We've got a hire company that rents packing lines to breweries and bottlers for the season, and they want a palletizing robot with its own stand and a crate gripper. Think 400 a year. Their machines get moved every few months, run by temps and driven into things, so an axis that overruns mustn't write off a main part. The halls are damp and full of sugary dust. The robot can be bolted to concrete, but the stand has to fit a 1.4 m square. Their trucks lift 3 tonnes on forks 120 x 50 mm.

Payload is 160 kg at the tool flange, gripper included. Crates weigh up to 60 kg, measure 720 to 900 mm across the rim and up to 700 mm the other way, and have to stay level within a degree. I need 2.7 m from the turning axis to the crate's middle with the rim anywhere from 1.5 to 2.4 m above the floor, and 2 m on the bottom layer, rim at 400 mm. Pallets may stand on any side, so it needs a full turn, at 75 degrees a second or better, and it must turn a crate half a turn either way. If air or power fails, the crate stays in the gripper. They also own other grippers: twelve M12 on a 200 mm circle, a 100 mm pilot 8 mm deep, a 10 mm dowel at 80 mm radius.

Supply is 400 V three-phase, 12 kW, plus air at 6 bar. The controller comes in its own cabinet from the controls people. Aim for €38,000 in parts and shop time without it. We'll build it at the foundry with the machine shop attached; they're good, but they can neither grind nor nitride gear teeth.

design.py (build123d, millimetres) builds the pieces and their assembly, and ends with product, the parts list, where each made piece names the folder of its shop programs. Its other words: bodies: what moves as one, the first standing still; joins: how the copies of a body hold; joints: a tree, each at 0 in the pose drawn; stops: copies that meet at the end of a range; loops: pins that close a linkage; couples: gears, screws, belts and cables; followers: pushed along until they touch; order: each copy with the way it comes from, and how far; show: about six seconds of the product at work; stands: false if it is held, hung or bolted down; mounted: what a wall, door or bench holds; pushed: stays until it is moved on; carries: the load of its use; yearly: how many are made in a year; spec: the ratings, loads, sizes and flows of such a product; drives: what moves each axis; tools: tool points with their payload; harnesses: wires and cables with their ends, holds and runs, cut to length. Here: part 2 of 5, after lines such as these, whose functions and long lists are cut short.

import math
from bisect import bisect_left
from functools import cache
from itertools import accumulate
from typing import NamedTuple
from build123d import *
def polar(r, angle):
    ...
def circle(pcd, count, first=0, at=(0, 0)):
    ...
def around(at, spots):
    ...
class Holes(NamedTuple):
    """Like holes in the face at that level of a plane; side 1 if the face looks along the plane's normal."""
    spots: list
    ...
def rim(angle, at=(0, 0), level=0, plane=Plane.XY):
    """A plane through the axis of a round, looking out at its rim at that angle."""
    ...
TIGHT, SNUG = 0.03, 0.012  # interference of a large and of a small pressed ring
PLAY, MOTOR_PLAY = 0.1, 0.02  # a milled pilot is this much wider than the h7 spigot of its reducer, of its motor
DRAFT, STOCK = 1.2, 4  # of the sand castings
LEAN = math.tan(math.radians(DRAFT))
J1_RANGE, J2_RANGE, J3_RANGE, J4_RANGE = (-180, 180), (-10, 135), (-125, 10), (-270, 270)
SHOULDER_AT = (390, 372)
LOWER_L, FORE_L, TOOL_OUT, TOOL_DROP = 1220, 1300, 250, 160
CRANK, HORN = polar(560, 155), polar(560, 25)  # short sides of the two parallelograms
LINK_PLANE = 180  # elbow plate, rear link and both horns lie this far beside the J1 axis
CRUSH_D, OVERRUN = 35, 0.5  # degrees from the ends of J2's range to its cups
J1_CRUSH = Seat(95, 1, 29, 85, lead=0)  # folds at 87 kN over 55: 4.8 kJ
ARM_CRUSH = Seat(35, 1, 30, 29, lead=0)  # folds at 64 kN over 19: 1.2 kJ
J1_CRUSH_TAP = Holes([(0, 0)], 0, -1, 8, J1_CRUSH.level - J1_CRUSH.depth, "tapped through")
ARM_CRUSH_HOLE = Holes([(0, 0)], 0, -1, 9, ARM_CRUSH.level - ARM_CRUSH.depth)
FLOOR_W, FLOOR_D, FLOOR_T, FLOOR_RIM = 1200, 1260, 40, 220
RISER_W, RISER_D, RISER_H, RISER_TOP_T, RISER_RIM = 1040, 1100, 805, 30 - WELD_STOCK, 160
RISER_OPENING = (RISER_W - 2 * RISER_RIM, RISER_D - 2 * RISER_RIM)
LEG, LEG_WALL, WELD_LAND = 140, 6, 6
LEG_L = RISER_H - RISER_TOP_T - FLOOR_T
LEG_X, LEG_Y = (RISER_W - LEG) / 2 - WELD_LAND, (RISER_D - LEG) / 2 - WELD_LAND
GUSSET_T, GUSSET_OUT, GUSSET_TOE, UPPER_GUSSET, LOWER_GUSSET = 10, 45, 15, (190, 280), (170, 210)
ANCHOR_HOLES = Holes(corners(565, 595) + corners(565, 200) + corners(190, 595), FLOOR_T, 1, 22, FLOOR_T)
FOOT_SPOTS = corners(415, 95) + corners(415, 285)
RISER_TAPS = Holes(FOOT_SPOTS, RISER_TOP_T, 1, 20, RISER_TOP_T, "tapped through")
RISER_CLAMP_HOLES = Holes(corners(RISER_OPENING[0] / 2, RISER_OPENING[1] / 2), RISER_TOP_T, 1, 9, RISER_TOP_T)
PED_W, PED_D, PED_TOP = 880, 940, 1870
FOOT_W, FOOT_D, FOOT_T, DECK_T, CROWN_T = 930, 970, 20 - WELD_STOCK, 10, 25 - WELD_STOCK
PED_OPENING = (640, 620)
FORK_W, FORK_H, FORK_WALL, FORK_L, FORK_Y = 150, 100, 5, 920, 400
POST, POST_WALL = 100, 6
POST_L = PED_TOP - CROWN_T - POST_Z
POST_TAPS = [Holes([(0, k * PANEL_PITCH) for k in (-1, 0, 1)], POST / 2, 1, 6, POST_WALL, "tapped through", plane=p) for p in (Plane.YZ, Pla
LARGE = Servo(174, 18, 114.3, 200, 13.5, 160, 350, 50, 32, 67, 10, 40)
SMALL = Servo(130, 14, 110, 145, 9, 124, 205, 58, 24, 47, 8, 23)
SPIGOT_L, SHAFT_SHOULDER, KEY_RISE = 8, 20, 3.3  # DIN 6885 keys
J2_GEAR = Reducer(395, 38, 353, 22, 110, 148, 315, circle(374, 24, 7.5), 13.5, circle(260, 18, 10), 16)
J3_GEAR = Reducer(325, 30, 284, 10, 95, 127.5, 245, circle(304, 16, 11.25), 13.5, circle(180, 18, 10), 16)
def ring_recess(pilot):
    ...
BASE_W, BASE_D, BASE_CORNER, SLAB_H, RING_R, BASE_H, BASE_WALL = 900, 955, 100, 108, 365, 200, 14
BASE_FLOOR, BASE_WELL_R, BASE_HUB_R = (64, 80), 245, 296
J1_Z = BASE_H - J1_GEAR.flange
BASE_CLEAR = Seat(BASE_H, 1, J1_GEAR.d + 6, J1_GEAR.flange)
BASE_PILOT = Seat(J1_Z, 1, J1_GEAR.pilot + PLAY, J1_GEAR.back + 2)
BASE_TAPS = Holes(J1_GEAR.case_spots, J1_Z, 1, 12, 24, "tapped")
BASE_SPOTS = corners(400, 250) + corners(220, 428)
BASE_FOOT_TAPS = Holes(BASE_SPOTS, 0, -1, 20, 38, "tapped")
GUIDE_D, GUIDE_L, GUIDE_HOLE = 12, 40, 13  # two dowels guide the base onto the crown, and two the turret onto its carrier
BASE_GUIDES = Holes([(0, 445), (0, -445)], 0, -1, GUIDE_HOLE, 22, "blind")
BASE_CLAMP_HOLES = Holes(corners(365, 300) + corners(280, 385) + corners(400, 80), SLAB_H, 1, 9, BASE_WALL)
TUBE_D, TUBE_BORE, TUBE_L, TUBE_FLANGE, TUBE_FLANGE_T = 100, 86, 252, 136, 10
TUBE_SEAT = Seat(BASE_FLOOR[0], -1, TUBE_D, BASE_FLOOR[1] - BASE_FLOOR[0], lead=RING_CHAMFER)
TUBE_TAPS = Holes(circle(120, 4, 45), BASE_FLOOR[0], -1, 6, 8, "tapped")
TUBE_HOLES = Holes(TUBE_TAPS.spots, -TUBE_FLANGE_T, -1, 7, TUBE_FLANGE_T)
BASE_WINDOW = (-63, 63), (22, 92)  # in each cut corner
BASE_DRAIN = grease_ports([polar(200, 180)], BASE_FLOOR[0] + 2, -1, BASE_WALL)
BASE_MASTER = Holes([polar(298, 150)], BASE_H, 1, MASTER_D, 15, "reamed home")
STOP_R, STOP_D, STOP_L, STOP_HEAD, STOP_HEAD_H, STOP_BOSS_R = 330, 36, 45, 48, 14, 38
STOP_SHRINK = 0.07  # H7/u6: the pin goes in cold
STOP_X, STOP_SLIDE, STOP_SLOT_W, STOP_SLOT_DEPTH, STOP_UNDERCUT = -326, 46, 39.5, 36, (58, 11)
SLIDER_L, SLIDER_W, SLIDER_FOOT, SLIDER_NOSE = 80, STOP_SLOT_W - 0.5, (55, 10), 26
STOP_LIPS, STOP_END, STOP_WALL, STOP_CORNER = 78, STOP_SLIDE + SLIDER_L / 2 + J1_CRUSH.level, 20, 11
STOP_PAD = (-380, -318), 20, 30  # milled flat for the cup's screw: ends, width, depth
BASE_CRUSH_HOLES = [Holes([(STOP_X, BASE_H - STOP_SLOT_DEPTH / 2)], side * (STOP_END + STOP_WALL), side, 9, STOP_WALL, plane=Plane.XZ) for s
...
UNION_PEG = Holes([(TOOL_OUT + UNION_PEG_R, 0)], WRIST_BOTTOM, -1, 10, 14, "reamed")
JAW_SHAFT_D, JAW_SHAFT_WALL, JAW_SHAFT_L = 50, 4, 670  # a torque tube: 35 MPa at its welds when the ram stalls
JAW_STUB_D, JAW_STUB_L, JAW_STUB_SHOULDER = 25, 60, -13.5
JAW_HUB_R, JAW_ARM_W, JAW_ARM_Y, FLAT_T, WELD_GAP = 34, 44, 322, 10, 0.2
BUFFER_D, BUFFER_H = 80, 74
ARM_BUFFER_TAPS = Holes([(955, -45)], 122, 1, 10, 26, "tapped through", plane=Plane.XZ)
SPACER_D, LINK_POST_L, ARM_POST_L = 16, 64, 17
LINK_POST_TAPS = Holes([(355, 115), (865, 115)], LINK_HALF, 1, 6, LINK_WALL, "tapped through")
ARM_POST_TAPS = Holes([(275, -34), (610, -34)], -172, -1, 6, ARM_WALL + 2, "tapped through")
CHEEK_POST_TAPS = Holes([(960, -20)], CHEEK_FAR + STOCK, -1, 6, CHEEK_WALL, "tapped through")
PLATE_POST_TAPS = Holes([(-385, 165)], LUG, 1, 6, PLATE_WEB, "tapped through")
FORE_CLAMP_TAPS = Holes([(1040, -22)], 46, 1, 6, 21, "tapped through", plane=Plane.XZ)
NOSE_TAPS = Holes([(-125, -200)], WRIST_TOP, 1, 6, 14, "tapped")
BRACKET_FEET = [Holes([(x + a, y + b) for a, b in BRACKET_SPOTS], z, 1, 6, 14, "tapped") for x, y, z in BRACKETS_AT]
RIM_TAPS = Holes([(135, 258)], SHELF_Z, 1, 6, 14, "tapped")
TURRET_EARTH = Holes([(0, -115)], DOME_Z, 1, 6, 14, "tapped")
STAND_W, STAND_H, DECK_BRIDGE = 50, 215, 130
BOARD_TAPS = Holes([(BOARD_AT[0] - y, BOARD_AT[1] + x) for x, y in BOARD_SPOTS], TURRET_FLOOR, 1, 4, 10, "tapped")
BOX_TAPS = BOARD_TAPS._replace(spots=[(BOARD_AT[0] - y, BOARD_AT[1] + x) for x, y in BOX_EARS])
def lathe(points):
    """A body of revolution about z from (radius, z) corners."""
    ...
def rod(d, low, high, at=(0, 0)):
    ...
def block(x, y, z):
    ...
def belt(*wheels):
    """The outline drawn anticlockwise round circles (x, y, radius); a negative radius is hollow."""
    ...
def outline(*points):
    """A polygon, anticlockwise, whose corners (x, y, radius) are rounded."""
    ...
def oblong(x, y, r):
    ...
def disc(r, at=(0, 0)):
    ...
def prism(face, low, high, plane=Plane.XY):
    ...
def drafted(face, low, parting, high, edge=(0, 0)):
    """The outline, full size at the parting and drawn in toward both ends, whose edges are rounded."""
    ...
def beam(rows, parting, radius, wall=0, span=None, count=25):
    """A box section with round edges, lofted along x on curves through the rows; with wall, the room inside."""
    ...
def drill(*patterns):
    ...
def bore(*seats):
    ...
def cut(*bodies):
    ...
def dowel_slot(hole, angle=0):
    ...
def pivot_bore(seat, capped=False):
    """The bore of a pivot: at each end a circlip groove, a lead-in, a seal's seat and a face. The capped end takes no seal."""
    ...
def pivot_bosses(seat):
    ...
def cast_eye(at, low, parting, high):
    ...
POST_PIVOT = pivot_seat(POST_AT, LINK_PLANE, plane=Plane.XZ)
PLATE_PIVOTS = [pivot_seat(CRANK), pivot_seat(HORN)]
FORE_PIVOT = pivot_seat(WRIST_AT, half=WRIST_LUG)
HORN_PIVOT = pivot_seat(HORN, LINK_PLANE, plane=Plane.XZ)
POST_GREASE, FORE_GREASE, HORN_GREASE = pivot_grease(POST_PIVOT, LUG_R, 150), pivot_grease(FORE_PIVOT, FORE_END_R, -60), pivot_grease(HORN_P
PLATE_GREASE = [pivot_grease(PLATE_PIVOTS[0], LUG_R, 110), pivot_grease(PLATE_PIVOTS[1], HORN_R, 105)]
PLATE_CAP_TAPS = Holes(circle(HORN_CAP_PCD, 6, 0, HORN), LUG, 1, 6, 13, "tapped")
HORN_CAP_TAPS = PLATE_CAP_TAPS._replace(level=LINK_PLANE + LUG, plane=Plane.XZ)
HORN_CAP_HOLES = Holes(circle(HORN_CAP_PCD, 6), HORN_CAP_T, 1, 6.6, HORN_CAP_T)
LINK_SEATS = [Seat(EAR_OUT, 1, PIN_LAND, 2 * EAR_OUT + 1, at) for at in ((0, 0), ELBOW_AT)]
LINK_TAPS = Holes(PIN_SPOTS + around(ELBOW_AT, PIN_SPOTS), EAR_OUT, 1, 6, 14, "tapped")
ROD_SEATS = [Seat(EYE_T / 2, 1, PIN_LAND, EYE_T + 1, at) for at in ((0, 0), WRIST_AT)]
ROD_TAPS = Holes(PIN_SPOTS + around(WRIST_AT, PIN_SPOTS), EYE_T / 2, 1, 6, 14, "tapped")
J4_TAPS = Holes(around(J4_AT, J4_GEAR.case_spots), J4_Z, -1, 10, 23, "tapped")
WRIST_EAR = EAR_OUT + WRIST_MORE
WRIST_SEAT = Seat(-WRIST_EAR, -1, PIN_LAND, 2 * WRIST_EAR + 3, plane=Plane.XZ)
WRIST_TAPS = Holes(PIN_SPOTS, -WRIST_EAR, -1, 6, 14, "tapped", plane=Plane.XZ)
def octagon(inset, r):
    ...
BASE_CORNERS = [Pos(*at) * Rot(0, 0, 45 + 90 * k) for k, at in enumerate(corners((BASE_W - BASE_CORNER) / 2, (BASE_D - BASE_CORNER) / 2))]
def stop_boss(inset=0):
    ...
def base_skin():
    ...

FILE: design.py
@cache
def base_room():
    """Hollow from below, with a rib to each bolting boss"""
    with BuildPart() as room:
        add(drafted(octagon(BASE_WALL + 2, 10), -40, -STOCK, SLAB_H - BASE_WALL, (0, 5)))
        add(lathe([(0, 80), (RING_R - BASE_WALL - 1, 80), (RING_R - BASE_WALL - 4, BASE_H - BASE_WALL), (0, BASE_H - BASE_WALL)]))
        under = BASE_H - STOP_SLOT_DEPTH - BASE_WALL
        add(drafted(stop_boss(BASE_WALL + 2), 80, 80, under))
        cut(lathe([(0, BASE_FLOOR[0] - STOCK), (78, BASE_FLOOR[0] - STOCK), (84, BASE_FLOOR[0] + 2), (BASE_WELL_R + 6, BASE_FLOOR[0] + 2), (BASE_WELL_R + 18, 108),
                   (BASE_HUB_R - 6, 116), (BASE_HUB_R + 8, J1_Z), (BASE_HUB_R + 10, BASE_H), (0, BASE_H)]))
        for x, y in BASE_SPOTS:
            cut(rod(56, -STOCK, SLAB_H, (x, y)), Rot(0, 0, math.degrees(math.atan2(y, x))) * prism(
                outline((BASE_WELL_R, 70), (math.hypot(x, y), 12), (math.hypot(x, y), BASE_H), (BASE_WELL_R, BASE_H)), -7, 7, Plane.XZ))
        cut(prism(stop_boss(), under, BASE_H), *[prism(belt((x, y, 14), (x, math.copysign(BASE_D / 2, y), 14)), -STOCK, SLAB_H) for x, y in BASE_GUIDES.spots])
        add([corner * prism(oblong(*BASE_WINDOW, 8), -2 * BASE_WALL, 4, Plane.YZ) for corner in BASE_CORNERS])
    return room.part


def make_base():
    with BuildPart() as base:
        add(base_skin())
        cut(base_room())
        cut(rod(2 * BASE_W, -10, 0), rod(176, 50, BASE_FLOOR[0]))
        bore(BASE_CLEAR, BASE_PILOT, TUBE_SEAT)
        (width, height), floor = STOP_UNDERCUT, BASE_H - STOP_SLOT_DEPTH
        with BuildSketch(Plane((STOP_X, 0, floor))):
            Rectangle(STOP_SLOT_W, 2 * (STOP_LIPS + STOP_CORNER))
            with GridLocations(0, STOP_END + STOP_LIPS, 1, 2):
                RectangleRounded(width, STOP_END - STOP_LIPS, STOP_CORNER)
        extrude(amount=STOP_SLOT_DEPTH, mode=Mode.SUBTRACT)
        with BuildSketch(Plane((STOP_X, 0, floor))):
            Rectangle(width, STOP_END + STOP_LIPS)
        extrude(amount=height, mode=Mode.SUBTRACT)
        ends, width, depth = STOP_PAD
        cut(*[prism(belt(*[(x, side * (STOP_END + STOP_WALL + width / 2), width / 2) for x in ends]), BASE_H - depth, BASE_H) for side in (1, -1)])
        drill(BASE_TAPS, BASE_FOOT_TAPS, BASE_GUIDES, TUBE_TAPS, BASE_CLAMP_HOLES, BASE_DRAIN, BASE_MASTER, *BASE_CRUSH_HOLES)
    return base.part


def turret_plan(inset=0, near=0):
    y = 40 - TURRET_SIDE + near
    return belt((40 - TURRET_REAR, y, 40 - inset), (TURRET_FRONT - 25, y - 15, 25 - inset / 2) if not inset else (TURRET_FRONT - 40, y, 40 - inset),
                (TURRET_FRONT - 40, LEDGE_Y - 40, 40 - inset), (310, LEDGE_Y + 60, -60 - inset), (0, 0, TURRET_R - inset), (60 - TURRET_REAR, 90, 60 - inset))


def upright(profile, near, far, z):
    """A wall of the turret: its side view, between two faces that stand near and far from the axis at height z and lean together."""
    wedge = outline((-near - z * LEAN, 0), (-far + z * LEAN, 0), (-far - (700 - z) * LEAN, 700), (-near + (700 - z) * LEAN, 700))
    return (prism(profile, far - 30, near + 30, Plane.XZ) & prism(wedge, -700, 700, Plane.YZ)).solid()


def round_rims(solid, radius, both=True):
    """Rounds the edges of the two side faces, or of the motors' side alone."""
    sides = solid.faces().sort_by(SortBy.AREA).filter_by(lambda f: abs(f.normal_at().Y) > 0.9)[-2:]
    sides = sides if both else sides.sort_by(Axis.Y)[:1]
    return solid.fillet(radius, [e for f in sides for e in f.edges()])


@cache
def turret_post():
    profile = belt((POST_AT[0] - 55, 45, 30), (POST_AT[0] + 75, 45, 30), (*POST_AT, LUG_R))
    return round_rims(upright(profile, LINK_PLANE + LUG, LINK_PLANE - LUG, POST_AT[1]), 6)


def housing_profile():
    (x, z), r = SHOULDER_AT, HOUSING_R
    return belt((x - r + 3, TURRET_PARTING + 8, 10), (x + r - 3, TURRET_PARTING + 8, 10), (x, z + HOUSING_TOP - r, r))


@cache
def turret_skin():
    side = outline((-500, 98), (-290, -TURRET_SKIRT, 40), (290, -TURRET_SKIRT, 40), (640, 158), (640, LEDGE_Z), (290, LEDGE_Z, 60), (190, SHELF_Z, 60), (-500, SHELF_Z))
    with BuildPart() as skin:
        add(drafted(turret_plan(), -20, TURRET_PARTING, SHELF_Z + 20))
        add(prism(side, -400, 400, Plane.XZ), mode=Mode.INTERSECT)
        walls = [e for f in skin.faces() if abs(f.normal_at().Z) < 0.1 for e in f.edges()]
        fillet([e for f in skin.faces() if f.normal_at().Z < -0.1 for e in f.edges() if e in walls], 8)
        walls = [e for f in skin.faces() if abs(f.normal_at().Z) < 0.1 for e in f.edges()]
        fillet([e for f in skin.faces() if f.normal_at().Z > 0.1 for e in f.edges() if e in walls], 8)
        add(drafted(disc(TURRET_R + 14), -TURRET_SKIRT, 60, 60, (6, 0)) & drafted(oblong((200, 400), (-200, LEDGE_Y - 14), 10), -20, 60, 60))
        add(drafted(disc(STOP_BOSS_R, TURRET_STOP.at), -TURRET_SKIRT, STOP_L, STOP_L, (3, 0)))
        face = TURRET_SIDE - 0.4
        add(round_rims(upright(housing_profile(), face, J2_FACE + 3, TURRET_PARTING), 7, both=False))
        flange = J2_GEAR.d / 2 + 1
        add(Plane.XZ.location * Pos(*SHOULDER_AT, J2_FACE) * Rot(0, 0, -90) * lathe([(0, -STOCK), (flange, -STOCK), (flange, 38), (HOUSING_TOP - 4, 58), (0, 58)]))
        web = outline((POST_AT[0] - 62, 200, 12), (330, 200, 12), (330, 548, 12), (130, 505, 200), (POST_AT[0] - 48, 530, 40))
        add(round_rims(upright(web, face - 0.4, TURRET_SIDE - 37, TURRET_PARTING), 6))
        add(turret_post())
        add(pivot_bosses(POST_PIVOT))
        cut(Plane.XZ * rod(2 * CRADLE_R, -300, J2_FACE - STOCK, SHOULDER_AT))
    return skin.part


@cache
def turret_rooms():
    inside = outline((-440, 90), (-318, TURRET_FLOOR, 30), (325, TURRET_FLOOR, 30), (560, 141, 6), (500, 160, 10), (390, 131, 100), (268, 160, 60), (182, 238, 20), (178, 300), (-440, 300))
    pad = [wheel for k in range(4) for wheel in ((*polar(LARGE.pcd / 2, 45 + 90 * k), 18), (*polar(120, 90 + 90 * k), -42))]
    with BuildPart() as tub:
        add(drafted(turret_plan(TURRET_WALL, 22), 0, TURRET_PARTING, 290))
        add(prism(inside, -400, 400, Plane.XZ), mode=Mode.INTERSECT)
        cut(turret_post(), rod(44, 205, SHELF_Z, RIM_TAPS.spots[0]))
        cut(prism(outline((120, SHELF_Z), (120, 232, 10), (250, 165), (250, SHELF_Z)), -J2_CRUSH_Y[1] - 30, 30, Plane.XZ))  # shelf of the rear cups, on a rib
        cut(prism(oblong((135, 205), ((J2_CRUSH_Y[1] - SHELF_RIB) / 2, (J2_CRUSH_Y[1] + SHELF_RIB) / 2), 6), 20, SHELF_Z - 20))
        cut(drafted(disc(STOP_BOSS_R, TURRET_STOP.at), 20, 20, TURRET_STOP.depth - TURRET_SKIRT - 1, (0, 3)))
        cut(Pos(*J1_MOTOR_AT) * Rot(0, 0, J1_MOTOR_ANGLE) * drafted(belt(*pad), 20, 20, DOME_Z + STOCK))
        add(prism(belt((POST_AT[0] - 50, 62, 18), (POST_AT[0] + 70, 62, 18), (POST_AT[0], POST_AT[1] - 104, 44)), LINK_PLANE - 55, LINK_PLANE + 26, Plane.XZ))
        cut(drafted(disc(DOME_R), 20, 20, DOME_Z))
        add(prism(outline((205, 130), (440, 130), (574, 165, 10), (572, 320), (205, 320)), 85, 214, Plane.XZ) - Plane.XZ * rod(2 * WELL_R + 30, 0, 300, SHOULDER_AT))
        add(drafted(disc(48, (480, -20)), 40, 135, 135))  # core hole in the sloping underside
    with BuildPart() as gears:
        add(drafted(disc(142), -40, GEAR_ROOM_Z, GEAR_ROOM_Z))
        add(Pos(*J1_MOTOR_AT) * Rot(0, 0, J1_MOTOR_ANGLE) * drafted(oblong((-70, 42), (-66, 66), 34), -40, GEAR_ROOM_Z, GEAR_ROOM_Z))
        add(rod(TURRET_NECK.d - 2 * STOCK, 0, DOME_Z))
    pilot = J2_GEAR.pilot / 2 - STOCK
    axis = Plane.XZ.location * Pos(*SHOULDER_AT)
    well = lathe([(0, WELL_FLOOR + STOCK), (126, WELL_FLOOR + STOCK), (132, WELL_FLOOR - 2), (WELL_R - 10, WELL_FLOOR - 2), (WELL_R - 3, WELL_FLOOR + 5), (WELL_R, TURRET_SIDE + 10), (0, TURRET_SIDE + 10)])
    chamber = lathe([(0, 20), (pilot, 20), (pilot, J2_FACE + J2_PILOT.depth - STOCK), (pilot - 9, J2_FACE + J2_PILOT.depth - STOCK), (140, WELL_FLOOR - 31), (53, WELL_FLOOR - 31), (53, WELL_FLOOR + STOCK), (0, WELL_FLOOR + STOCK)])
    return tub.part, gears.part, axis * well, axis * chamber, Plane.XZ * rod(PIVOT_D - 2 * STOCK, LINK_PLANE - 45, LINK_PLANE + 45, POST_AT)


def make_turret():
    with BuildPart() as turret:
        add(turret_skin())
        for room in turret_rooms():
            cut(room)
        cut(rod(250, DOME_Z, DOME_Z + 10, J1_MOTOR_AT))
        cut(Plane.XZ * rod(J2_GEAR.d + 4, J2_FACE - 10, J2_FACE, SHOULDER_AT), Plane.XZ * rod(266, WELL_FLOOR, WELL_FLOOR + 10, SHOULDER_AT))
        bore(TURRET_PILOT, TURRET_BEARING, TURRET_RELIEF, TURRET_SEAL, TURRET_NECK, TURRET_STOP, J1_MOTOR_SEAT, J1_PINION_WAY, J2_PILOT, J2_MOTOR_SEAT, CABLE_WINDOW)
        pivot_bore(POST_PIVOT)
        drill(TURRET_HOLES, J1_MOTOR_TAPS, J2_TAPS, J2_MOTOR_TAPS, TURRET_SIDE_HOLES, *TURRET_FAR_HOLES, TURRET_DRAINS, J1_GREASE, J2_GREASE, *BRACKET_FEET, RIM_TAPS, TURRET_EARTH, BOARD_TAPS, BOX_TAPS)
        drill(TURRET_GUIDES, *TURRET_MASTERS, *J2_CRUSH_TAPS, *POST_GREASE)
    return turret.part


def cheek_outline(inset=0):
    return belt((CHEEK_START + 40, -85, 40 - inset), (*ELBOW_AT, CHEEK_R - inset), (CHEEK_START + 40, 95, 40 - inset))


def saddle():
    """The hollow in the beam's end, round the forearm's hub; it runs out on the cheek in a large fillet."""
    floor = ARM_PARTING - 3
    section = outline((0, floor), (SADDLE_R - 5, floor, SADDLE_FILLET), (SADDLE_R, 50), (0, 50))
    return Solid.revolve(Plane.XZ * section, 360, Axis.Z)


def heels():
    """Each is drawn about the shoulder as it lies on its cups, and turned back by the arm's angle there."""
    front, rear = (taps.level + ARM_CRUSH.level - SHOULDER_AT[1] for taps in J2_CRUSH_TAPS)
    faces = [Rot(0, 0, OVERRUN - J2_RANGE[0]) * outline((120, front), (225, front, 20), (320, -108), (150, -60)),
             Rot(0, 0, -OVERRUN - J2_RANGE[1]) * outline((-264, rear, 6), (-150, rear), (-205, 120), (-264, -45, 20))]
    return [drafted(face, HEEL_FAR, ARM_PARTING, HEEL_NEAR) for face in faces]


@cache
def lower_arm_skin():
    pad = CHEEK_PAD_R
    with BuildPart() as skin:
        add(beam(LOWER_ROWS, ARM_PARTING, 18))
        cut(Pos(*ELBOW_AT) * saddle(), drafted(disc(48, (1064, -150)), FORE_FAR + 6, 50, 50))
        add(drafted(Rot(0, 0, 180) * disc(HUB_R), HUB_FAR, ARM_PARTING, HUB_NEAR, (7, 4)))
        add(heels())
        back = skin.edges().filter_by_position(Axis.X, HUB_R - 5, HUB_R + 5).filter_by_position(Axis.Y, 70, 100)
        fillet(back.filter_by(lambda e: e.bounding_box().size.X < 10), HEEL_FILLET)
        add(drafted(cheek_outline(), CHEEK_FAR + STOCK, ARM_PARTING - 2, ARM_PARTING - 2, (20, 0)))
        root = skin.edges().filter_by_position(Axis.X, CHEEK_START - 1, CHEEK_START + 5).filter_by_position(Axis.Z, COVER_FACE, ARM_PARTING - 4)
        fillet(root.filter_by(GeomType.BSPLINE), CHEEK_FILLET)
        add(Pos(*ELBOW_AT) * lathe([(0, CHEEK_FAR - STOCK), (pad, CHEEK_FAR - STOCK), (pad + 8, CHEEK_FAR + 6), (pad + 8, ARM_PARTING - 4), (pad, ARM_PARTING + STOCK), (0, ARM_PARTING + STOCK)]))
        add(drafted(disc(ARM_GATE_R, ARM_GATE_AT), CHEEK_FAR - STOCK, CHEEK_FAR + 6, CHEEK_FAR + 6))
        add(Pos(*COVER_AT) * drafted(cover_outline(), COVER_FACE - STOCK, -165, -165))
        add(Plane.XZ * rod(BUFFER_D + 8, 95, ARM_BUFFER_TAPS.level, ARM_BUFFER_TAPS.spots[0]))
    return skin.part


def cover_outline(inset=0):
    x = (COVER_L - COVER_W) / 2
    return belt((-x, 0, COVER_W / 2 - inset), (x, 0, COVER_W / 2 - inset))


@cache
def lower_arm_rooms():
    boss, r = CHEEK_BOSS_R, CHEEK_BORE / 2
    with BuildPart() as room:
        add(beam(LOWER_ROWS, ARM_PARTING, 9, ARM_WALL, (150, 1100)))
        cut(rod(2 * HUB_R, -200, 50), rod(2 * (SADDLE_R + SADDLE_WALL), -200, 50, ELBOW_AT))
        add(drafted(cheek_outline(CHEEK_WALL), CHEEK_FAR + STOCK + CHEEK_WALL, ARM_PARTING - 2 - ARM_WALL, ARM_PARTING - 2 - ARM_WALL, (10, 0)))
        cut(Pos(*ELBOW_AT) * lathe([(0, -330), (boss + 12, -330), (boss + 12, -292), (boss, -270), (boss, -180), (boss + 14, -150), (0, -150)]))
        for rib in CHEEK_RIBS:
            cut(*[prism(belt((*a, CHEEK_RIB / 2), (*b, CHEEK_RIB / 2)), CHEEK_FAR, ARM_PARTING - ARM_WALL) for a, b in zip(rib, rib[1:])])
        arch = Plane.XZ * rod(ARCH_D, -CHEEK_R, CHEEK_R, ARCH_AT)
        cut(*[prism(belt(*wheels), ARCH_AT[1] + 5, ARM_PARTING - ARM_WALL) - arch for wheels in HAUNCHES])
        for at in COVER_CORES:
            add(drafted(disc(COVER_CORE_D / 2, at), -215, -150, -150))
        for at in around(ELBOW_AT, [polar(180, a) for a in (-110, 0, 55)]):  # core holes in the cheek
            add(drafted(disc(26, at), CHEEK_FAR - 30, -290, -290))
        for at in CORE_HOLES:
            add(Plane.XZ * rod(CORE_HOLE_D, 0, 90, at))
    pilot = J2_OUT + ARM_PILOT.depth
    cup = lathe([(0, pilot), (193, pilot), (200, pilot + 7), (202, HUB_NEAR), (200, HUB_NEAR + 30), (0, HUB_NEAR + 30)])
    dish = lathe([(0, ARM_HOLES.level), (170, ARM_HOLES.level), (192, ARM_HOLES.level - 16), (198, HUB_FAR), (196, HUB_FAR - 30), (0, HUB_FAR - 30)])
    eye = lathe([(0, CHEEK_FAR - 40), (r - 2, CHEEK_FAR - 40), (r, CHEEK_FAR - STOCK), (r, ARM_PARTING + STOCK), (r - 2, ARM_PARTING + 40), (0, ARM_PARTING + 40)])
    return room.part, cup, dish, Pos(*ELBOW_AT) * eye


def make_lower_arm():
    with BuildPart() as arm:
        add(lower_arm_skin())
        cut(*lower_arm_rooms())
        cut(rod(2 * CHEEK_PAD_R + 10, ARM_PARTING, ARM_PARTING + 10, ELBOW_AT), rod(2 * CHEEK_PAD_R + 10, CHEEK_FAR - 10, CHEEK_FAR, ELBOW_AT))
        cut(Pos(*COVER_AT) * prism(cover_outline(-2), COVER_FACE - 10, COVER_FACE), rod(2 * ARM_GATE_R + 2, CHEEK_FAR - 10, CHEEK_FAR, ARM_GATE_AT))
        bore(ARM_PILOT, ring_recess(ARM_PILOT), *CHEEK_SEATS)
        drill(ARM_HOLES, CHEEK_TAPS, COVER_TAPS, ARM_CLAMP_HOLES, CHEEK_CLAMP_HOLES, ARM_POST_TAPS, CHEEK_POST_TAPS, ARM_BUFFER_TAPS, ARM_OUTLET, ARM_MASTER)
    return arm.part


@cache
def elbow_plate_skin():
    with BuildPart() as skin:
        add(drafted(belt((0, 0, PLATE_R), (*HORN, HORN_R), (165, 290, -100), (0, 0, PLATE_R - 8), (-165, 290, -100), (*CRANK, LUG_R)), -LUG, PLATE_PARTING, LUG, (8, 8)))
        for x in (1, -1):  # pockets in the far side
            wheels = [(243 * x, -40, 14), (452 * x, 152, 14), (425 * x, 226, 14), (194 * x, 156, 14), (0, 0, -230)]
            cut(drafted(belt(*wheels[::x]), -LUG - 1, -LUG - 1, LUG - PLATE_WEB, (0, 8)))
        r = J3_GEAR.pilot / 2 - STOCK
        cut(lathe([(0, -LUG), (r, -LUG), (r - 2, PLATE_PARTING), (PLATE_CLEAR.d / 2 - STOCK - 1, PLATE_PARTING + 2), (PLATE_CLEAR.d / 2 - STOCK, LUG), (0, LUG)]))
        cut(lathe([(168, -LUG), (208, -LUG), (204, -4), (199, 0), (177, 0), (172, -4)]))
        for side, end in zip((-1, 1), J3_RANGE):
            block_plan = outline(*[(x, side * (J3_BLOCK_FACE + y), radius) for x, y, radius in J3_BLOCK[::side]])
            add(Rot(0, 0, J3_LUG_ANGLE + end) * drafted(block_plan, -LUG - J3_BLOCK_H, PLATE_PARTING, PLATE_PARTING))
        top = LUG + PIVOT_STOCK
        for x in (1, -1):
            wheels = [(272 * x, -24, 10), (462 * x, 158, 16), (425 * x, 232, 14), (214 * x, 171, 10), (0, 0, -PLATE_RING_R)]
            cut(drafted(belt(*wheels[::x]), LUG - PLATE_PANEL, LUG + 1, LUG + 1, (3, 0)))
            add(drafted(oblong(sorted(x * end for end in PLATE_RIB[0]), PLATE_RIB[1], 4), LUG - 1, LUG - 1, top, (0, 2)))
        add(Rot(0, 0, PLATE_EYE_ANGLE) * drafted(oblong(*PLATE_PAD, 6), LUG - 1, LUG - 1, top, (0, 2)))
        add(drafted(disc(SPACER_D, PLATE_POST_TAPS.spots[0]), PLATE_PARTING + 2, PLATE_PARTING + 2, LUG, (0, 2)))
        add([pivot_bosses(seat) for seat in PLATE_PIVOTS])
        add(drafted(disc(HORN_R - 9, HORN), LUG - 1, LUG - 1, top))
        cut(*[cast_eye(at, -top, PLATE_PARTING, top) for at in (CRANK, HORN)])
    return skin.part

def make_elbow_plate():
    with BuildPart() as plate:
        add(elbow_plate_skin())
        cut(rod(2 * HORN_R, LUG, LUG + 10, HORN))
        bore(PLATE_GAP, PLATE_CLEAR, PLATE_PILOT)
        for seat in PLATE_PIVOTS:
            pivot_bore(seat, capped=seat.at == HORN)
        drill(PLATE_TAPS, PLATE_CAP_TAPS, PLATE_CLAMP_HOLES, PLATE_POST_TAPS, PLATE_EYE_TAP, PLATE_MASTER, *PLATE_GREASE[0], *PLATE_GREASE[1])
    return plate.part


def motor_plate_skin():
    r, pilot, top, floor = MOTOR_PLATE_D / 2, J3_GEAR.pilot / 2 - STOCK, MOTOR_PLATE_T + STOCK, MOTOR_PLATE_PILOT.depth
    pad = (-LARGE.flange / 2 - 4, LARGE.flange / 2 + 4)
    with BuildPart() as skin:
        add(lathe([(0, MOTOR_PLATE_RIM), (r, MOTOR_PLATE_RIM), (r - 1, -STOCK), (pilot, -STOCK), (pilot - 1, floor), (0, floor)]))
        add(drafted(oblong(pad, pad, 20), MOTOR_PLATE_RIM, MOTOR_PLATE_RIM, top))
        cut(lathe([(0, floor), (53, floor), (52, MOTOR_PLATE_RIM), (53, top), (0, top)]))
    return skin.part


def make_motor_plate():
    with BuildPart() as plate:
        add(motor_plate_skin())
        cut(rod(400, -10, 0), rod(400, MOTOR_PLATE_T, 50))
        bore(MOTOR_PLATE_PILOT, J3_MOTOR_SEAT)
        drill(MOTOR_PLATE_HOLES, J3_MOTOR_TAPS, J3_GREASE)
    return plate.part


def hatch_outline(inset=0):
    x, y = HATCH_L / 2 - inset, HATCH_W / 2 - inset
    return oblong((-x, x), (-y, y), 12)


@cache
def forearm_skin():
    with BuildPart() as skin:
        add(Rot(0, 0, -130) * lathe([(0, FORE_FAR - STOCK), (140, FORE_FAR - STOCK), (146, FORE_FAR + 3), (FORE_NECK_R - 3, FORE_FAR + 3), (FORE_NECK_R, FORE_PARTING), (FORE_NECK_R - 1.5, FORE_STEP),
                                     (FORE_HUB_R, FORE_STEP), (FORE_HUB_R - 2, FORE_NEAR), (0, FORE_NEAR)]))
        fillet([e for e in skin.edges().filter_by(GeomType.CIRCLE) if e.radius > 200 or abs(e.radius - FORE_NECK_R + 3) < 0.1], 8)
        add(beam(FORE_ROWS, FORE_PARTING, 20, count=36))
        add(Rot(0, 0, J3_LUG_ANGLE) * drafted(oblong((FORE_NECK_R + 4, J3_LUG_R), (-J3_LUG_W / 2, J3_LUG_W / 2), 6), FORE_STEP, FORE_STEP, FORE_NEAR))
        add(prism(hatch_outline(), -35, 0, HATCH))
        add(drafted(disc(FORE_END_R, WRIST_AT), -WRIST_LUG, FORE_PARTING, WRIST_LUG, (4, 4)))
        add(pivot_bosses(FORE_PIVOT))
        cut(cast_eye(WRIST_AT, -FORE_PIVOT.level, FORE_PARTING, FORE_PIVOT.level))
        x, z = FORE_CLAMP_TAPS.spots[0]
        add(block((x - 13, x + 13), (-FORE_CLAMP_TAPS.level, -30), (z - 12, z + 30)))  # pad for a cable clamp
        pilot = J3_OUT + FORE_PILOT.depth
        cut(lathe([(0, pilot), (168, pilot), (178, pilot + 10), (180, FORE_NEAR), (0, FORE_NEAR)]))
    return skin.part


@cache
def forearm_room():
    (x, length, width), (inner, outer), r, pad = FORE_WINDOW, FORE_PAD, JOURNAL_PILOT / 2 - STOCK, FORE_HOLES.level - 3
    angle, level, span, height = HUB_WINDOW
    with BuildPart() as room:
        add(beam(FORE_ROWS, FORE_PARTING, 10, FORE_WALL, (10, 1236), 31))
        add(prism(belt((-55, 110, 30), (40, 110, 30), (35, 238, 50)), -76, 38))
        window = prism(belt(*[(*end, height / 2) for end in circle(span - height, 2, 90)]), FORE_NECK_R / 2, FORE_HUB_R, rim(angle, level=level))
        cut(rod(2 * FORE_NECK_R - 4, FORE_FAR, FORE_STEP) - window)
        add(Rot(0, 0, -90) * lathe([(0, FORE_FAR - 40), (r - 2, FORE_FAR - 40), (r - 1, FORE_FAR - STOCK), (r, FORE_FAR + 32), (150, FORE_FAR + 32), (FORE_NECK_R - 18, FORE_FAR + 44),
                                     (FORE_NECK_R - 18, FORE_WEB - 12), (150, FORE_WEB), (0, FORE_WEB)]))
        cut(lathe([(inner - 2, FORE_WEB), (inner, pad), (outer, pad), (outer + 2, FORE_WEB)]))
        cut(prism(hatch_outline(), -27, 0, HATCH))
        add(prism(hatch_outline(HATCH_RIM), -45, 10, HATCH))
        cut(BEAD * drafted(belt(*[(*end, width / 2 + BEAD_W) for end in circle(length - width + BEAD_W, 2)]), 0, 0, BEAD_H, (0, 4)))
        add(prism(belt((x - (length - width) / 2, 0, width / 2), (x + (length - width) / 2, 0, width / 2)), -40, 70, Plane.XZ))
    return room.part


def make_forearm():
    with BuildPart() as arm:
        add(forearm_skin())
        cut(forearm_room())
        cut(rod(296, FORE_FAR - 10, FORE_FAR), rod(2 * FORE_PAD[1] + 6, FORE_HOLES.level - 10, FORE_HOLES.level))
        bore(FORE_PILOT, ring_recess(FORE_PILOT), JOURNAL_SEAT)
        pivot_bore(FORE_PIVOT)
        drill(FORE_HOLES, JOURNAL_TAPS, FORE_CLAMP_HOLES, FORE_CLAMP_TAPS, FORE_MASTER, FORE_INLET, FORE_PIPE_WAY, HATCH_TAPS, *J3_CRUSH_TAPS, *FORE_GREASE)
    return arm.part


def link_outline():
    a, b = LINK_BEND, LOWER_L - LINK_BEND
    return belt((0, 0, EAR_R - 2), (a + 75, LINK_UNDER - 160, -160), (b - 75, LINK_UNDER - 160, -160), (*ELBOW_AT, EAR_R - 2), (b - 20, LINK_OVER - 150, 150), (a + 20, LINK_OVER - 150, 150))


LINK_ENDS = [Rot(0, 0, 36), Pos(*ELBOW_AT) * Rot(0, 0, 180 - 36)]


@cache
def rear_link_skin():
    with BuildPart() as skin:
        add(drafted(link_outline(), -LINK_HALF, LINK_PARTING, LINK_HALF, (5, 7)))
        for end in LINK_ENDS:
            add(end * drafted(belt((0, 0, EAR_R + 2), (FORK_DEPTH - 5, 0, EAR_R + 2)), -EAR_OUT, LINK_PARTING, EAR_OUT - 1, (10, 8)))
            add(end * drafted(disc(PIN_HEAD / 2 + 1), LINK_HALF, LINK_HALF, EAR_OUT + 3))
        channel = oblong((LINK_BEND + 46, LOWER_L - LINK_BEND - 46), (LINK_UNDER + LINK_WALL + 2, LINK_OVER - LINK_WALL - 2), 25)  # open to the far side
        cut(drafted(channel, -LINK_HALF - 1, -LINK_HALF - 1, LINK_HALF - LINK_WALL, (0, 8)))
        cut(LINK_ENDS[0] * drafted(belt((FORK_DEPTH + 46, 0, 32), (236, -16, 34)), -EAR_OUT - 1, -EAR_OUT - 1, LINK_HALF - LINK_WALL, (0, 8)))
        cut(drafted(belt((LOWER_L - 125, LINK_THROAT + 36, 22), (LOWER_L - 205, 127, 34)), -EAR_OUT - 1, -EAR_OUT - 1, LINK_HALF - LINK_WALL, (0, 8)))
    return skin.part


def rear_link_rooms():
    lower, upper = (end * block((-70, FORK_DEPTH), (-75, 75), (-EAR_IN, EAR_IN)) for end in LINK_ENDS)
    return lower, upper + block((LOWER_L - 240, LOWER_L), (-60, LINK_THROAT), (-EAR_IN, EAR_IN))


def make_rear_link():
    with BuildPart() as link:
        add(rear_link_skin())
        cut(*rear_link_rooms(), *[end * rod(110, EAR_OUT, EAR_OUT + 10) for end in LINK_ENDS])
        bore(*LINK_SEATS)
        drill(LINK_TAPS, LINK_POST_TAPS, LINK_CLAMP_HOLES)
    return link.part


@cache
def front_rod_skin():
    with BuildPart() as skin:
        add(drafted(oblong((0, FORE_L), (-ROD_W / 2, ROD_W / 2), 18), -ROD_T / 2, 0, ROD_T / 2, (14, 14)))
        for at in ((0, 0), WRIST_AT):
            add(Pos(*at) * Rot(0, 0, 90) * drafted(disc(EAR_R), -EYE_T / 2, 0, EYE_T / 2 + 3, (2, 2)))
    return skin.part


def make_front_rod():
    with BuildPart() as link:
        add(front_rod_skin())
        cut(*[rod(120, EYE_T / 2, EYE_T, seat.at) for seat in ROD_SEATS])
        bore(*ROD_SEATS)
        drill(ROD_TAPS, ROD_CLAMP_HOLES)
    return link.part


def wrist_horn_profile():
    return belt((200, 30, 22), (345, 30, 30), (*HORN, HORN_R), (212, 92, 30))


@cache
def wrist_housing_skin():
    low, gap = WRIST_SEAM - STOCK, EAR_IN + WRIST_MORE
    plan = belt((20 - WRIST_NOSE, 20 - WRIST_SIDE, 20), (TOOL_OUT + WRIST_R - 40, 40 - WRIST_SIDE, 40), (*J4_AT, WRIST_R), (70, WRIST_EAR + 38, -40),
                (-38, WRIST_EAR - 17, 15), (-83, -100, -30), (20 - WRIST_NOSE, -165, 20))
    with BuildPart() as skin:
        add(drafted(plan, low, low, WRIST_TOP, (0, 7)))
        hump = outline((-49, -20), (49, -20), (48, 52, 46), (-48, 52, 46))
        add(Pos(0, 0, -100) * upright(Pos(0, 100) * hump, WRIST_EAR - 1, 5 - WRIST_EAR, 100))
        add(Plane.XZ * rod(PIN_HEAD + 2, -WRIST_EAR - 3, -gap))
        add(round_rims(prism(wrist_horn_profile(), LINK_PLANE - LUG, HORN_PIVOT.level, Plane.XZ), 2.5))
        add(Pos(*J4_MOTOR_AT) * drafted(oblong((-66, 66), (-66, 66), 14), 20, 20, J4_MOTOR_FACE + STOCK))
        slot = outline((-200, low), (FORE_END_R + 6, low), (FORE_END_R + 8, -12), (136, 60), (-200, 60))
        cut(prism(slot, -100, 100, Plane.XZ) & prism(outline((1 - gap, low), (gap - 1, low), (gap + 2, 60), (-gap - 2, 60)), -200, 200, Plane.YZ))
        cut(drafted(outline((22 - WRIST_NOSE, 20 - WRIST_SIDE, 10), (22, 20 - WRIST_SIDE, 10), (22, -178), (34, -158, 10), (34, -WRIST_EAR, 5), (-36, -WRIST_EAR, 5), (-48, -145, 20), (22 - WRIST_NOSE, -165, 10)), low - 1, 60, 60))
    return skin.part


@cache
def wrist_rooms():
    low = WRIST_SEAM - STOCK
    gears = belt((*J4_MOTOR_AT, 58), (190, -266, -22), (290, -268, -18), (340, -238, 20), (382, -224, 18), (*CASE_SPOTS[3], -20), (*J4_AT, 128), (126, 30, 20), (74, -60, -25))
    pocket = belt((218, 56, 18), (350, 58, 20), (HORN[0] - 68, HORN[1] - 56, 38), (222, 90, 20))
    return (drafted(gears, low - 30, low, J4_ROOM_Z, (0, 1.5)), Plane.XZ * rod(PIVOT_D - 2 * STOCK, LINK_PLANE - 45, LINK_PLANE + 45, HORN),
            prism(pocket, LINK_PLANE - 45, LINK_PLANE + 16, Plane.XZ))


def make_wrist_housing():
    with BuildPart() as wrist:
        add(wrist_housing_skin())
        cut(*wrist_rooms())
        cut(rod(1200, WRIST_SEAM - 10, WRIST_SEAM), Pos(*J4_MOTOR_AT) * block((-68, 68), (-68, 68), (J4_MOTOR_FACE, 60)))
        cut(Plane.XZ * rod(PIN_HEAD + 8, -WRIST_EAR - 10, -WRIST_EAR), Plane.XZ * rod(130, LINK_PLANE + LUG, LINK_PLANE + 50, HORN))
        bore(J4_MOTOR_SEAT, IDLER_SEAT, INPUT_PAD, INPUT_SEAT, WRIST_SEAT)
        cut(rod(INPUT_GROOVE[0], INPUT_Z - INPUT_CLIP_T, INPUT_Z - INPUT_CLIP_T + INPUT_GROOVE[1], J4_AT))
        cut(prism(belt(*[(*end, WRIST_MARK_W / 2) for end in WRIST_MARK]), WRIST_SIDE - WRIST_MARK_DEPTH, WRIST_SIDE, Plane.XZ))
        pivot_bore(HORN_PIVOT, capped=True)
        drill(J4_MOTOR_TAPS, CASE_TAPS, WRIST_DOWELS, WRIST_TAPS, HORN_CAP_TAPS, J4_GREASE, NOSE_TAPS, IDLER_HOLE, INPUT_CAP_TAPS, *HORN_GREASE)
    return wrist.part


@cache
def wrist_case_skin():
    top, low = WRIST_SEAM + STOCK, WRIST_BOTTOM - STOCK
    plan = belt((10 - WRIST_NOSE, 10 - WRIST_SIDE, 10), (TOOL_OUT + WRIST_R - 40, 40 - WRIST_SIDE, 40), (*J4_AT, WRIST_R), (40, -90, -34), (40, -180, 20), (5, 35 - WRIST_SIDE, -15))
    with BuildPart() as skin:
        add(drafted(plan, low, top, top))
        cut(prism(outline((-150, WRIST_SEAM + 5), (-150, low - 2), (-15, low - 2)), 200, 300, Plane.XZ))
        cut(Pos(*J4_AT) * lathe([(0, top), (26, top), (28, low), (0, low)]))
    return skin.part


def wrist_case_pockets():
    """Take the weight out from the joint face"""
    faces = [belt((62, -228, 20), (345, -236, 20), (382, -224, 18), (384, -165, 16), (349, -136, 16), (*J4_AT, -146), (104, -116, 20), (62, -180, 20)), disc(14, (380, -82)), disc(14, (112, -58))]
    return [drafted(face, WRIST_BOTTOM + 28, WRIST_SEAM + STOCK, WRIST_SEAM + 30, (6, 0)) for face in faces]


def wrist_case_room():
    clear, pilot = CASE_CLEAR.d / 2 - STOCK, CASE_PILOT.d / 2 - STOCK
    return Pos(*J4_AT) * lathe([(0, -150), (clear - 2, -150), (clear, WRIST_BOTTOM - STOCK), (clear - 1, J4_Z - STOCK), (pilot, J4_Z - STOCK), (pilot - 1, CASE_WAY.level - STOCK), (0, CASE_WAY.level - STOCK)])


def make_wrist_gear_case():
    with BuildPart() as case:
        add(wrist_case_skin())
        cut(wrist_case_room(), *wrist_case_pockets(), rod(1200, WRIST_SEAM, 0), rod(1200, -150, WRIST_BOTTOM))
        bore(CASE_CLEAR, CASE_PILOT, CASE_WAY)
        drill(CASE_HOLES, CASE_DOWEL, UNION_PEG, J4_TAPS, CASE_DOT)
        cut(dowel_slot(CASE_SLOT, 90))
    return case.part


# Turned pieces

def contour(start, *steps, edge=0.5, inside=False):
    """Radius and z along steps (diameter, z of its end), with every outside edge broken."""
    way, points = -1 if inside else 1, []
    for k, (d, end) in enumerate(steps):
        r, before, after = d / 2, steps[k - 1][0] if k else -way * 999, steps[k + 1][0] if k + 1 < len(steps) else -way * 999
        points += [(r - way * edge, start), (r, start + edge)] if way * (d - before) > 2 * edge else [(r, start)]
        points += [(r, end - edge), (r - way * edge, end)] if way * (d - after) > 2 * edge else [(r, end)]
        start = end
    return points


def hollow(start, *steps, edge=0.5):
    return contour(start, *steps, edge=edge, inside=True)


def turned(profile):
    outer, inner = profile
    return lathe(outer + (inner[::-1] or [(0, outer[-1][1]), (0, outer[0][1])]))


SLIP = 0.02  # comes off each shaft that slides into its seat
NUT_T, RUN_OUT = 8, 3.25


class Pin(NamedTuple):
    ear: float
    front: float
    nut: float

    def profile(self):
        return contour(-self.nut - NUT_T - 2, (PIN_THREAD, RUN_OUT - self.nut), (PIN_D - SLIP / 2, self.front), (PIN_LAND - SLIP, self.ear), (PIN_HEAD, self.ear + PIN_HEAD_T), edge=1), []

    def holes(self):
        return Holes(PIN_SPOTS, self.ear + PIN_HEAD_T, 1, 6.6, PIN_HEAD_T)


LINK_PIN = Pin(EAR_OUT, CONE_FRONT, SLEEVE_END)
ROD_PIN = Pin(EYE_OUT, CONE_FRONT, CONE_FRONT)
WRIST_PIN = Pin(WRIST_EAR, CONE_FRONT + WRIST_MORE, SLEEVE_END + WRIST_MORE)
SLEEVE = contour(CONE_FRONT, (PIN_LAND - SLIP, SLEEVE_END), edge=1), hollow(CONE_FRONT, (PIN_D, SLEEVE_END))
HORN_CAP = contour(-2.5, (PIVOT_D - 0.1, 0), (HORN_CAP_D, HORN_CAP_T), HORN_CAP_BOSS), []
INPUT_CAP = contour(INPUT_CAP_RECESS.level, (INPUT_BEARING[1] - PLAY, 0), (INPUT_CAP_D, INPUT_CAP_T)), []
JOURNAL_Z = FORE_FAR - JOURNAL_FLANGE_T
CONE_NEAR = ARM_PARTING - CHEEK_SEATS[0].depth + ELBOW_BEARING[2]
CONE_FAR = CHEEK_FAR + CHEEK_SEATS[1].depth - ELBOW_BEARING[2]
JOURNAL_SCREW = (CONE_FAR - JOURNAL_Z - JOURNAL_NUT[1] - 3, CONE_FAR - JOURNAL_Z + 4)
JOURNAL_SHOULDER, JOURNAL_ENDS = CONE_NEAR - JOURNAL_Z, (JOURNAL_SCREW[0] - 16, JOURNAL_FLANGE_T + 12)
JOURNAL_FILLETS = {JOURNAL_SHOULDER: 2, 0: 5}  # level, radius
BUSH_D, BUSH_L, BUSH_BORE, CAP_SEAL = 50, 25, 19, (JOURNAL_END, 150, 12)
CAP_SEAL_Z = 20  # floor of the seal's seat
ELBOW_CAP = (contour(-5, (ELBOW_BEARING[1] - 0.1, 0), (ELBOW_CAP_D, ELBOW_CAP_T), (200, ELBOW_CAP_H), edge=1),
             hollow(-5, (190, ELBOW_CAP_H - ELBOW_GREASE.depth), (CAP_SEAL[1], CAP_SEAL_Z), (130, CAP_SEAL_Z + 4), (BUSH_D, ELBOW_CAP_H)))
STOP_PIN = contour(-STOP_L, (STOP_D + STOP_SHRINK, 0), (STOP_HEAD, STOP_HEAD_H), edge=1), []
STOP_PIN_TAP = Holes([(0, 0)], STOP_HEAD_H, 1, 10, 16, "tapped")  # for a puller
JAW_STUB = contour(-JAW_STUB_L, (JAW_STUB_D - SLIP, JAW_STUB_SHOULDER), (32, -8), (JAW_SHAFT_D, 0), (JAW_SHAFT_D - 2 * (JAW_SHAFT_WALL + WELD_GAP), 10)), []
GUARD_TUBE = contour(-TUBE_FLANGE_T, (TUBE_FLANGE, 0), (TUBE_D - 0.04, TUBE_L), edge=1.5), hollow(-TUBE_FLANGE_T, (TUBE_BORE, TUBE_L), edge=2)
TOOL_FLANGE = contour(0, (FLANGE_D, FLANGE_RIM.level), edge=1), []
PINION_WASHER = contour(0, (39, 5)), [(5.5, 0), (5.5, 5)]
LINK_POST = contour(0, (SPACER_D, LINK_POST_L)), [(3.5, 0), (3.5, LINK_POST_L)]
ARM_POST = contour(0, (SPACER_D, ARM_POST_L)), [(3.5, 0), (3.5, ARM_POST_L)]
IDLER_TOP = J4_GEAR_Z + J4_WIDTH - 3
IDLER_LOW = IDLER_TOP - 2 * IDLER_BEARING[2]
IDLER_PIN = contour(IDLER_LOW + 0.5, (IDLER_BEARING[0], IDLER_TOP), (31, J4_ROOM_Z - 1.5), (IDLER_SEAT.d + 0.04, J4_ROOM_Z + IDLER_SEAT.depth)), []
IDLER_TOP_TAP = Holes([(0, 0)], J4_ROOM_Z + IDLER_SEAT.depth, 1, 8, 13, "tapped")
IDLER_TAP = Holes([(0, 0)], IDLER_LOW + 0.5, -1, 10, 20, "tapped")


class Gear(NamedTuple):
    module: float
    teeth: int
    width: float
    backlash: float = 0.12

    @property
    def tip(self):
        return self.module * (self.teeth + 2)


CENTRE, J1_PINION = Gear(J1_MODULE, J1_TEETH, J1_WIDTH), Gear(J1_MODULE, J1_PINION_TEETH, J1_WIDTH + 4)
J4_PINION, IDLER, J4_WHEEL = (Gear(J4_MODULE, teeth, J4_WIDTH) for teeth in J4_TEETH)
CENTRE_HUB = GEAR_ROOM_Z - J1_GEAR_Z


def centre_blank(more=0):
    top = CENTRE_HUB + CENTRE_BEARING[2]
    return contour(0, (CENTRE.tip, CENTRE.width), (127, CENTRE_HUB), (CENTRE_BEARING[0] + more, top)), hollow(0, (CENTRE_BORE - more, top))


def pinion_blank(gear, servo, more=0):
    length = servo.reach - SHAFT_SHOULDER + 1
    return contour(0, (gear.tip, gear.width), (servo.shaft + 18, length)), hollow(0, (servo.shaft - more, length))


def idler_blank(more=0):
    low = IDLER_LOW - J4_GEAR_Z
    return contour(low, (64, 0), (IDLER.tip, IDLER.width)), hollow(low, (IDLER_BEARING[1] - SNUG - more, IDLER_TOP - J4_GEAR_Z), (42, IDLER.width))


def wheel_blank(more=0):
    return contour(0, (J4_WHEEL.tip, J4_WHEEL.width)), hollow(0, (SMALL.shaft - more, J4_WHEEL.width))


def cut_teeth(gear):
    """Involute teeth of 20 degrees, the first on +x."""
    pitch = gear.module * gear.teeth / 2
    base, root, top = pitch * math.cos(math.radians(20)), pitch - 1.25 * gear.module, gear.tip / 2 + 0.3
    roll = lambda r: math.degrees(math.tan(a := math.acos(min(base / r, 1))) - a)
    half = lambda r: 90 / gear.teeth - math.degrees(gear.backlash / 2 / pitch) + roll(pitch) - roll(r)
    edges = []
    for middle in (360 * k / gear.teeth for k in range(gear.teeth)):
        up, down = ([polar(r, middle + side * half(r)) for r in (max(root, base), pitch, top)] for side in (-1, 1))
        edges += [Edge.make_three_point_arc(*up), Edge.make_line(up[2], down[2]), Edge.make_three_point_arc(*down[::-1])]
        gap = [down[0], *([polar(root, middle + half(root)), polar(root, middle + 360 / gear.teeth - half(root))] if base > root else []), polar(max(root, base), middle + 360 / gear.teeth - half(root))]
        edges += [Edge.make_line(a, b) for a, b in zip(gap, gap[1:])]
    cut(prism(Face(Wire.make_circle(top + 5), [Wire(edges)]), 0, gear.width))


def key(servo, low, high, less=0):
    return block((0, servo.shaft / 2 + KEY_RISE - less), (-servo.key / 2, servo.key / 2), (low, high))


def turned_piece(profile, *holes):
    with BuildPart() as piece:
        add(turned(profile))
        if holes:
            drill(*holes)
    return piece.part


def gear_piece(blank, gear, servo=None, holes=None):
    with BuildPart() as piece:
        add(turned(blank))
        cut_teeth(gear)
        if servo:
            cut(key(servo, -1, 60))
        if holes:
            drill(holes)
    return piece.part


def make_link_pin():
    return turned_piece(LINK_PIN.profile(), LINK_PIN.holes())


def make_rod_pin():
    return turned_piece(ROD_PIN.profile(), ROD_PIN.holes())


def make_wrist_shaft():
    return turned_piece(WRIST_PIN.profile(), WRIST_PIN.holes())


def make_pivot_sleeve():
    return turned_piece(SLEEVE)


def make_horn_cap():
    with BuildPart() as cap:
        add(turned(HORN_CAP))
        bore(HORN_CAP_RECESS)
        drill(HORN_CAP_HOLES, HORN_CAP_VENT)
    return cap.part


def make_input_cap():
    with BuildPart() as cap:
        add(turned(INPUT_CAP))
        bore(INPUT_CAP_RECESS)
        drill(INPUT_CAP_HOLES)
    return cap.part


def make_stop_pin():
    return turned_piece(STOP_PIN, STOP_PIN_TAP)


def make_stop_slider():
    with BuildPart() as slider:
        for length, width, height in ((SLIDER_L, *SLIDER_FOOT), (SLIDER_L, SLIDER_W, STOP_SLOT_DEPTH), (SLIDER_NOSE, SLIDER_W, STOP_SLOT_DEPTH + STOP_HEAD_H)):
            with BuildSketch():
                Rectangle(length, width)
            extrude(amount=height)
    return slider.part


def crush_blank(room):
    return contour(0, (CRUSH_D, room.level)), []


def crush_cup(room, hole):
    with BuildPart() as cup:
        add(turned(crush_blank(room)))
        bore(room)
        drill(hole)
    return cup.part


def make_j1_crush_cup():
    return crush_cup(J1_CRUSH, J1_CRUSH_TAP)


def make_arm_crush_cup():
    return crush_cup(ARM_CRUSH, ARM_CRUSH_HOLE)


def round_shoulders(piece, fillets):
    for level, radius in fillets.items():
        fillet(piece.edges().filter_by(GeomType.CIRCLE).filter_by_position(Axis.Z, level - 0.1, level + 0.1).sort_by(SortBy.RADIUS)[0], radius)


def journal_blank(more=0):
    low, high = JOURNAL_ENDS
    return (contour(low, (JOURNAL_END + more, JOURNAL_SCREW[0]), (JOURNAL_THREAD, JOURNAL_SCREW[1]), (ELBOW_BEARING[0] - SLIP / 2 + more, JOURNAL_SHOULDER), (JOURNAL_LAND + more, 0),
                    (JOURNAL_FLANGE, JOURNAL_FLANGE_T), (JOURNAL_PILOT - PLAY / 2 + more, high), edge=1),
            [*hollow(low, (JOURNAL_BORE, high), edge=3)[:2], (JOURNAL_BORE / 2, high - JOURNAL_FLARE), (JOURNAL_BORE / 2 + JOURNAL_FLARE, high)])


def journal_casting():
    (low, high), shoulder = JOURNAL_ENDS, JOURNAL_SHOULDER - STOCK
    flange, pilot, land = JOURNAL_FLANGE / 2 + 3, JOURNAL_PILOT / 2 + STOCK, JOURNAL_LAND / 2 + 3
    return lathe([(0, low - STOCK), (JOURNAL_END / 2 + STOCK, low - STOCK), (JOURNAL_END / 2 + STOCK + 1, JOURNAL_SCREW[0] - STOCK), (JOURNAL_THREAD / 2 + STOCK, JOURNAL_SCREW[0] - 3),
                  (ELBOW_BEARING[0] / 2 + 3, JOURNAL_SCREW[1] - 3), (ELBOW_BEARING[0] / 2 + 6, shoulder), (land, shoulder), (land + 1, -STOCK), (flange - 1, -STOCK),
                  (flange, JOURNAL_FLANGE_T + STOCK), (pilot, JOURNAL_FLANGE_T + STOCK), (pilot - 1, high + STOCK), (0, high + STOCK)])


def make_elbow_journal():
    with BuildPart() as journal:
        add(turned(journal_blank()))
        round_shoulders(journal, JOURNAL_FILLETS)
        drill(JOURNAL_HOLES)
    return journal.part

def make_elbow_cap():
    return turned_piece(ELBOW_CAP, ELBOW_CAP_HOLES, ELBOW_GREASE)


def make_guard_tube():
    return turned_piece(GUARD_TUBE, TUBE_HOLES)


def make_tool_flange():
    with BuildPart() as flange:
        add(turned(TOOL_FLANGE))
        bore(FLANGE_PILOT, FLANGE_RIM, ring_recess(FLANGE_RIM))
        drill(FLANGE_TAPS, FLANGE_DOWEL, FLANGE_HOLES, FLANGE_DRAIN, FLANGE_DOT)
    return flange.part


def make_pinion_washer():
    return turned_piece(PINION_WASHER)


def make_link_post():
    return turned_piece(LINK_POST)


def make_arm_post():
    return turned_piece(ARM_POST)


def make_idler_pin():
    return turned_piece(IDLER_PIN, IDLER_TAP, IDLER_TOP_TAP)


def make_centre_gear():
    return gear_piece(centre_blank(), CENTRE, holes=CENTRE_GEAR_HOLES)


def make_j1_pinion():
    return gear_piece(pinion_blank(J1_PINION, LARGE), J1_PINION, LARGE)


def make_j4_pinion():
    return gear_piece(pinion_blank(J4_PINION, SMALL), J4_PINION, SMALL)


def make_idler_gear():
    return gear_piece(idler_blank(), IDLER)


def make_j4_gear():
    return gear_piece(wheel_blank(), J4_WHEEL, SMALL)


# Sawn and cut pieces

def tube_piece(w, h, wall, length, *holes):
    with BuildPart() as tube:
        with BuildSketch():
            RectangleRounded(w, h, 2 * wall)
            RectangleRounded(w - 2 * wall, h - 2 * wall, wall, mode=Mode.SUBTRACT)
        extrude(amount=length / 2, both=True)
        if holes:
            drill(*holes)
    return tube.part


def frame_plate(w, d, t, opening, *holes, corner=30):
    with BuildPart() as plate:
        with BuildSketch():
            RectangleRounded(w, d, 10)
            RectangleRounded(*opening, corner, mode=Mode.SUBTRACT)
        extrude(amount=t)
        drill(*holes)
    return plate.part


def vent(size, wall):
    """Lets the air out of a tube that is welded shut"""
    return Holes([(0, 0)], size / 2, 1, 5, wall, plane=Plane.XZ)


def make_floor_plate():
    return frame_plate(FLOOR_W, FLOOR_D, FLOOR_T, (FLOOR_W - 2 * FLOOR_RIM, FLOOR_D - 2 * FLOOR_RIM), ANCHOR_HOLES)


def make_riser_top():
    return frame_plate(RISER_W, RISER_D, RISER_TOP_T, RISER_OPENING, RISER_TAPS, RISER_CLAMP_HOLES, corner=60)


def make_riser_leg():
    return tube_piece(LEG, LEG, LEG_WALL, LEG_L, vent(LEG, LEG_WALL))


def make_riser_side_beam():
    return tube_piece(LEG, LEG, LEG_WALL, 2 * LEG_X - LEG, vent(LEG, LEG_WALL))


def make_riser_end_beam():
    return tube_piece(LEG, LEG, LEG_WALL, 2 * LEG_Y - LEG, vent(LEG, LEG_WALL))


def gusset(w, h):
    with BuildPart() as plate:
        with BuildSketch():
            Polygon((GUSSET_TOE, 0), (w, 0), (w, GUSSET_TOE), (GUSSET_TOE, h), (0, h), (0, GUSSET_TOE), align=None)
        extrude(amount=GUSSET_T)
    return plate.part


def make_upper_gusset():
    return gusset(*UPPER_GUSSET)


def make_lower_gusset():
    return gusset(*LOWER_GUSSET)


FOOT_HOLES, CROWN_HOLES = Holes(FOOT_SPOTS, FOOT_T, 1, 22, FOOT_T), Holes(BASE_SPOTS, CROWN_T, 1, 22, CROWN_T)
CROWN_GUIDES = Holes(BASE_GUIDES.spots, CROWN_T, 1, GUIDE_D, CROWN_T + 1, "reamed")


def make_foot_plate():
    return frame_plate(FOOT_W, FOOT_D, FOOT_T, PED_OPENING, FOOT_HOLES)


def make_crown_plate():
    return frame_plate(PED_W, PED_D, CROWN_T, PED_OPENING, CROWN_HOLES, CROWN_GUIDES)


def make_deck_plate():
    with BuildPart() as plate:
        with BuildSketch():
            RectangleRounded(PED_W, PED_D, 10)
            with GridLocations(0, (PED_OPENING[1] + DECK_BRIDGE) / 2, 1, 2):
                RectangleRounded(PED_OPENING[0], (PED_OPENING[1] - DECK_BRIDGE) / 2, 30, mode=Mode.SUBTRACT)
        extrude(amount=DECK_T)
    return plate.part


def make_fork_pocket():
    return tube_piece(FORK_W, FORK_H, FORK_WALL, FORK_L)


def make_corner_post():
    return tube_piece(POST, POST, POST_WALL, POST_L, *POST_TAPS)
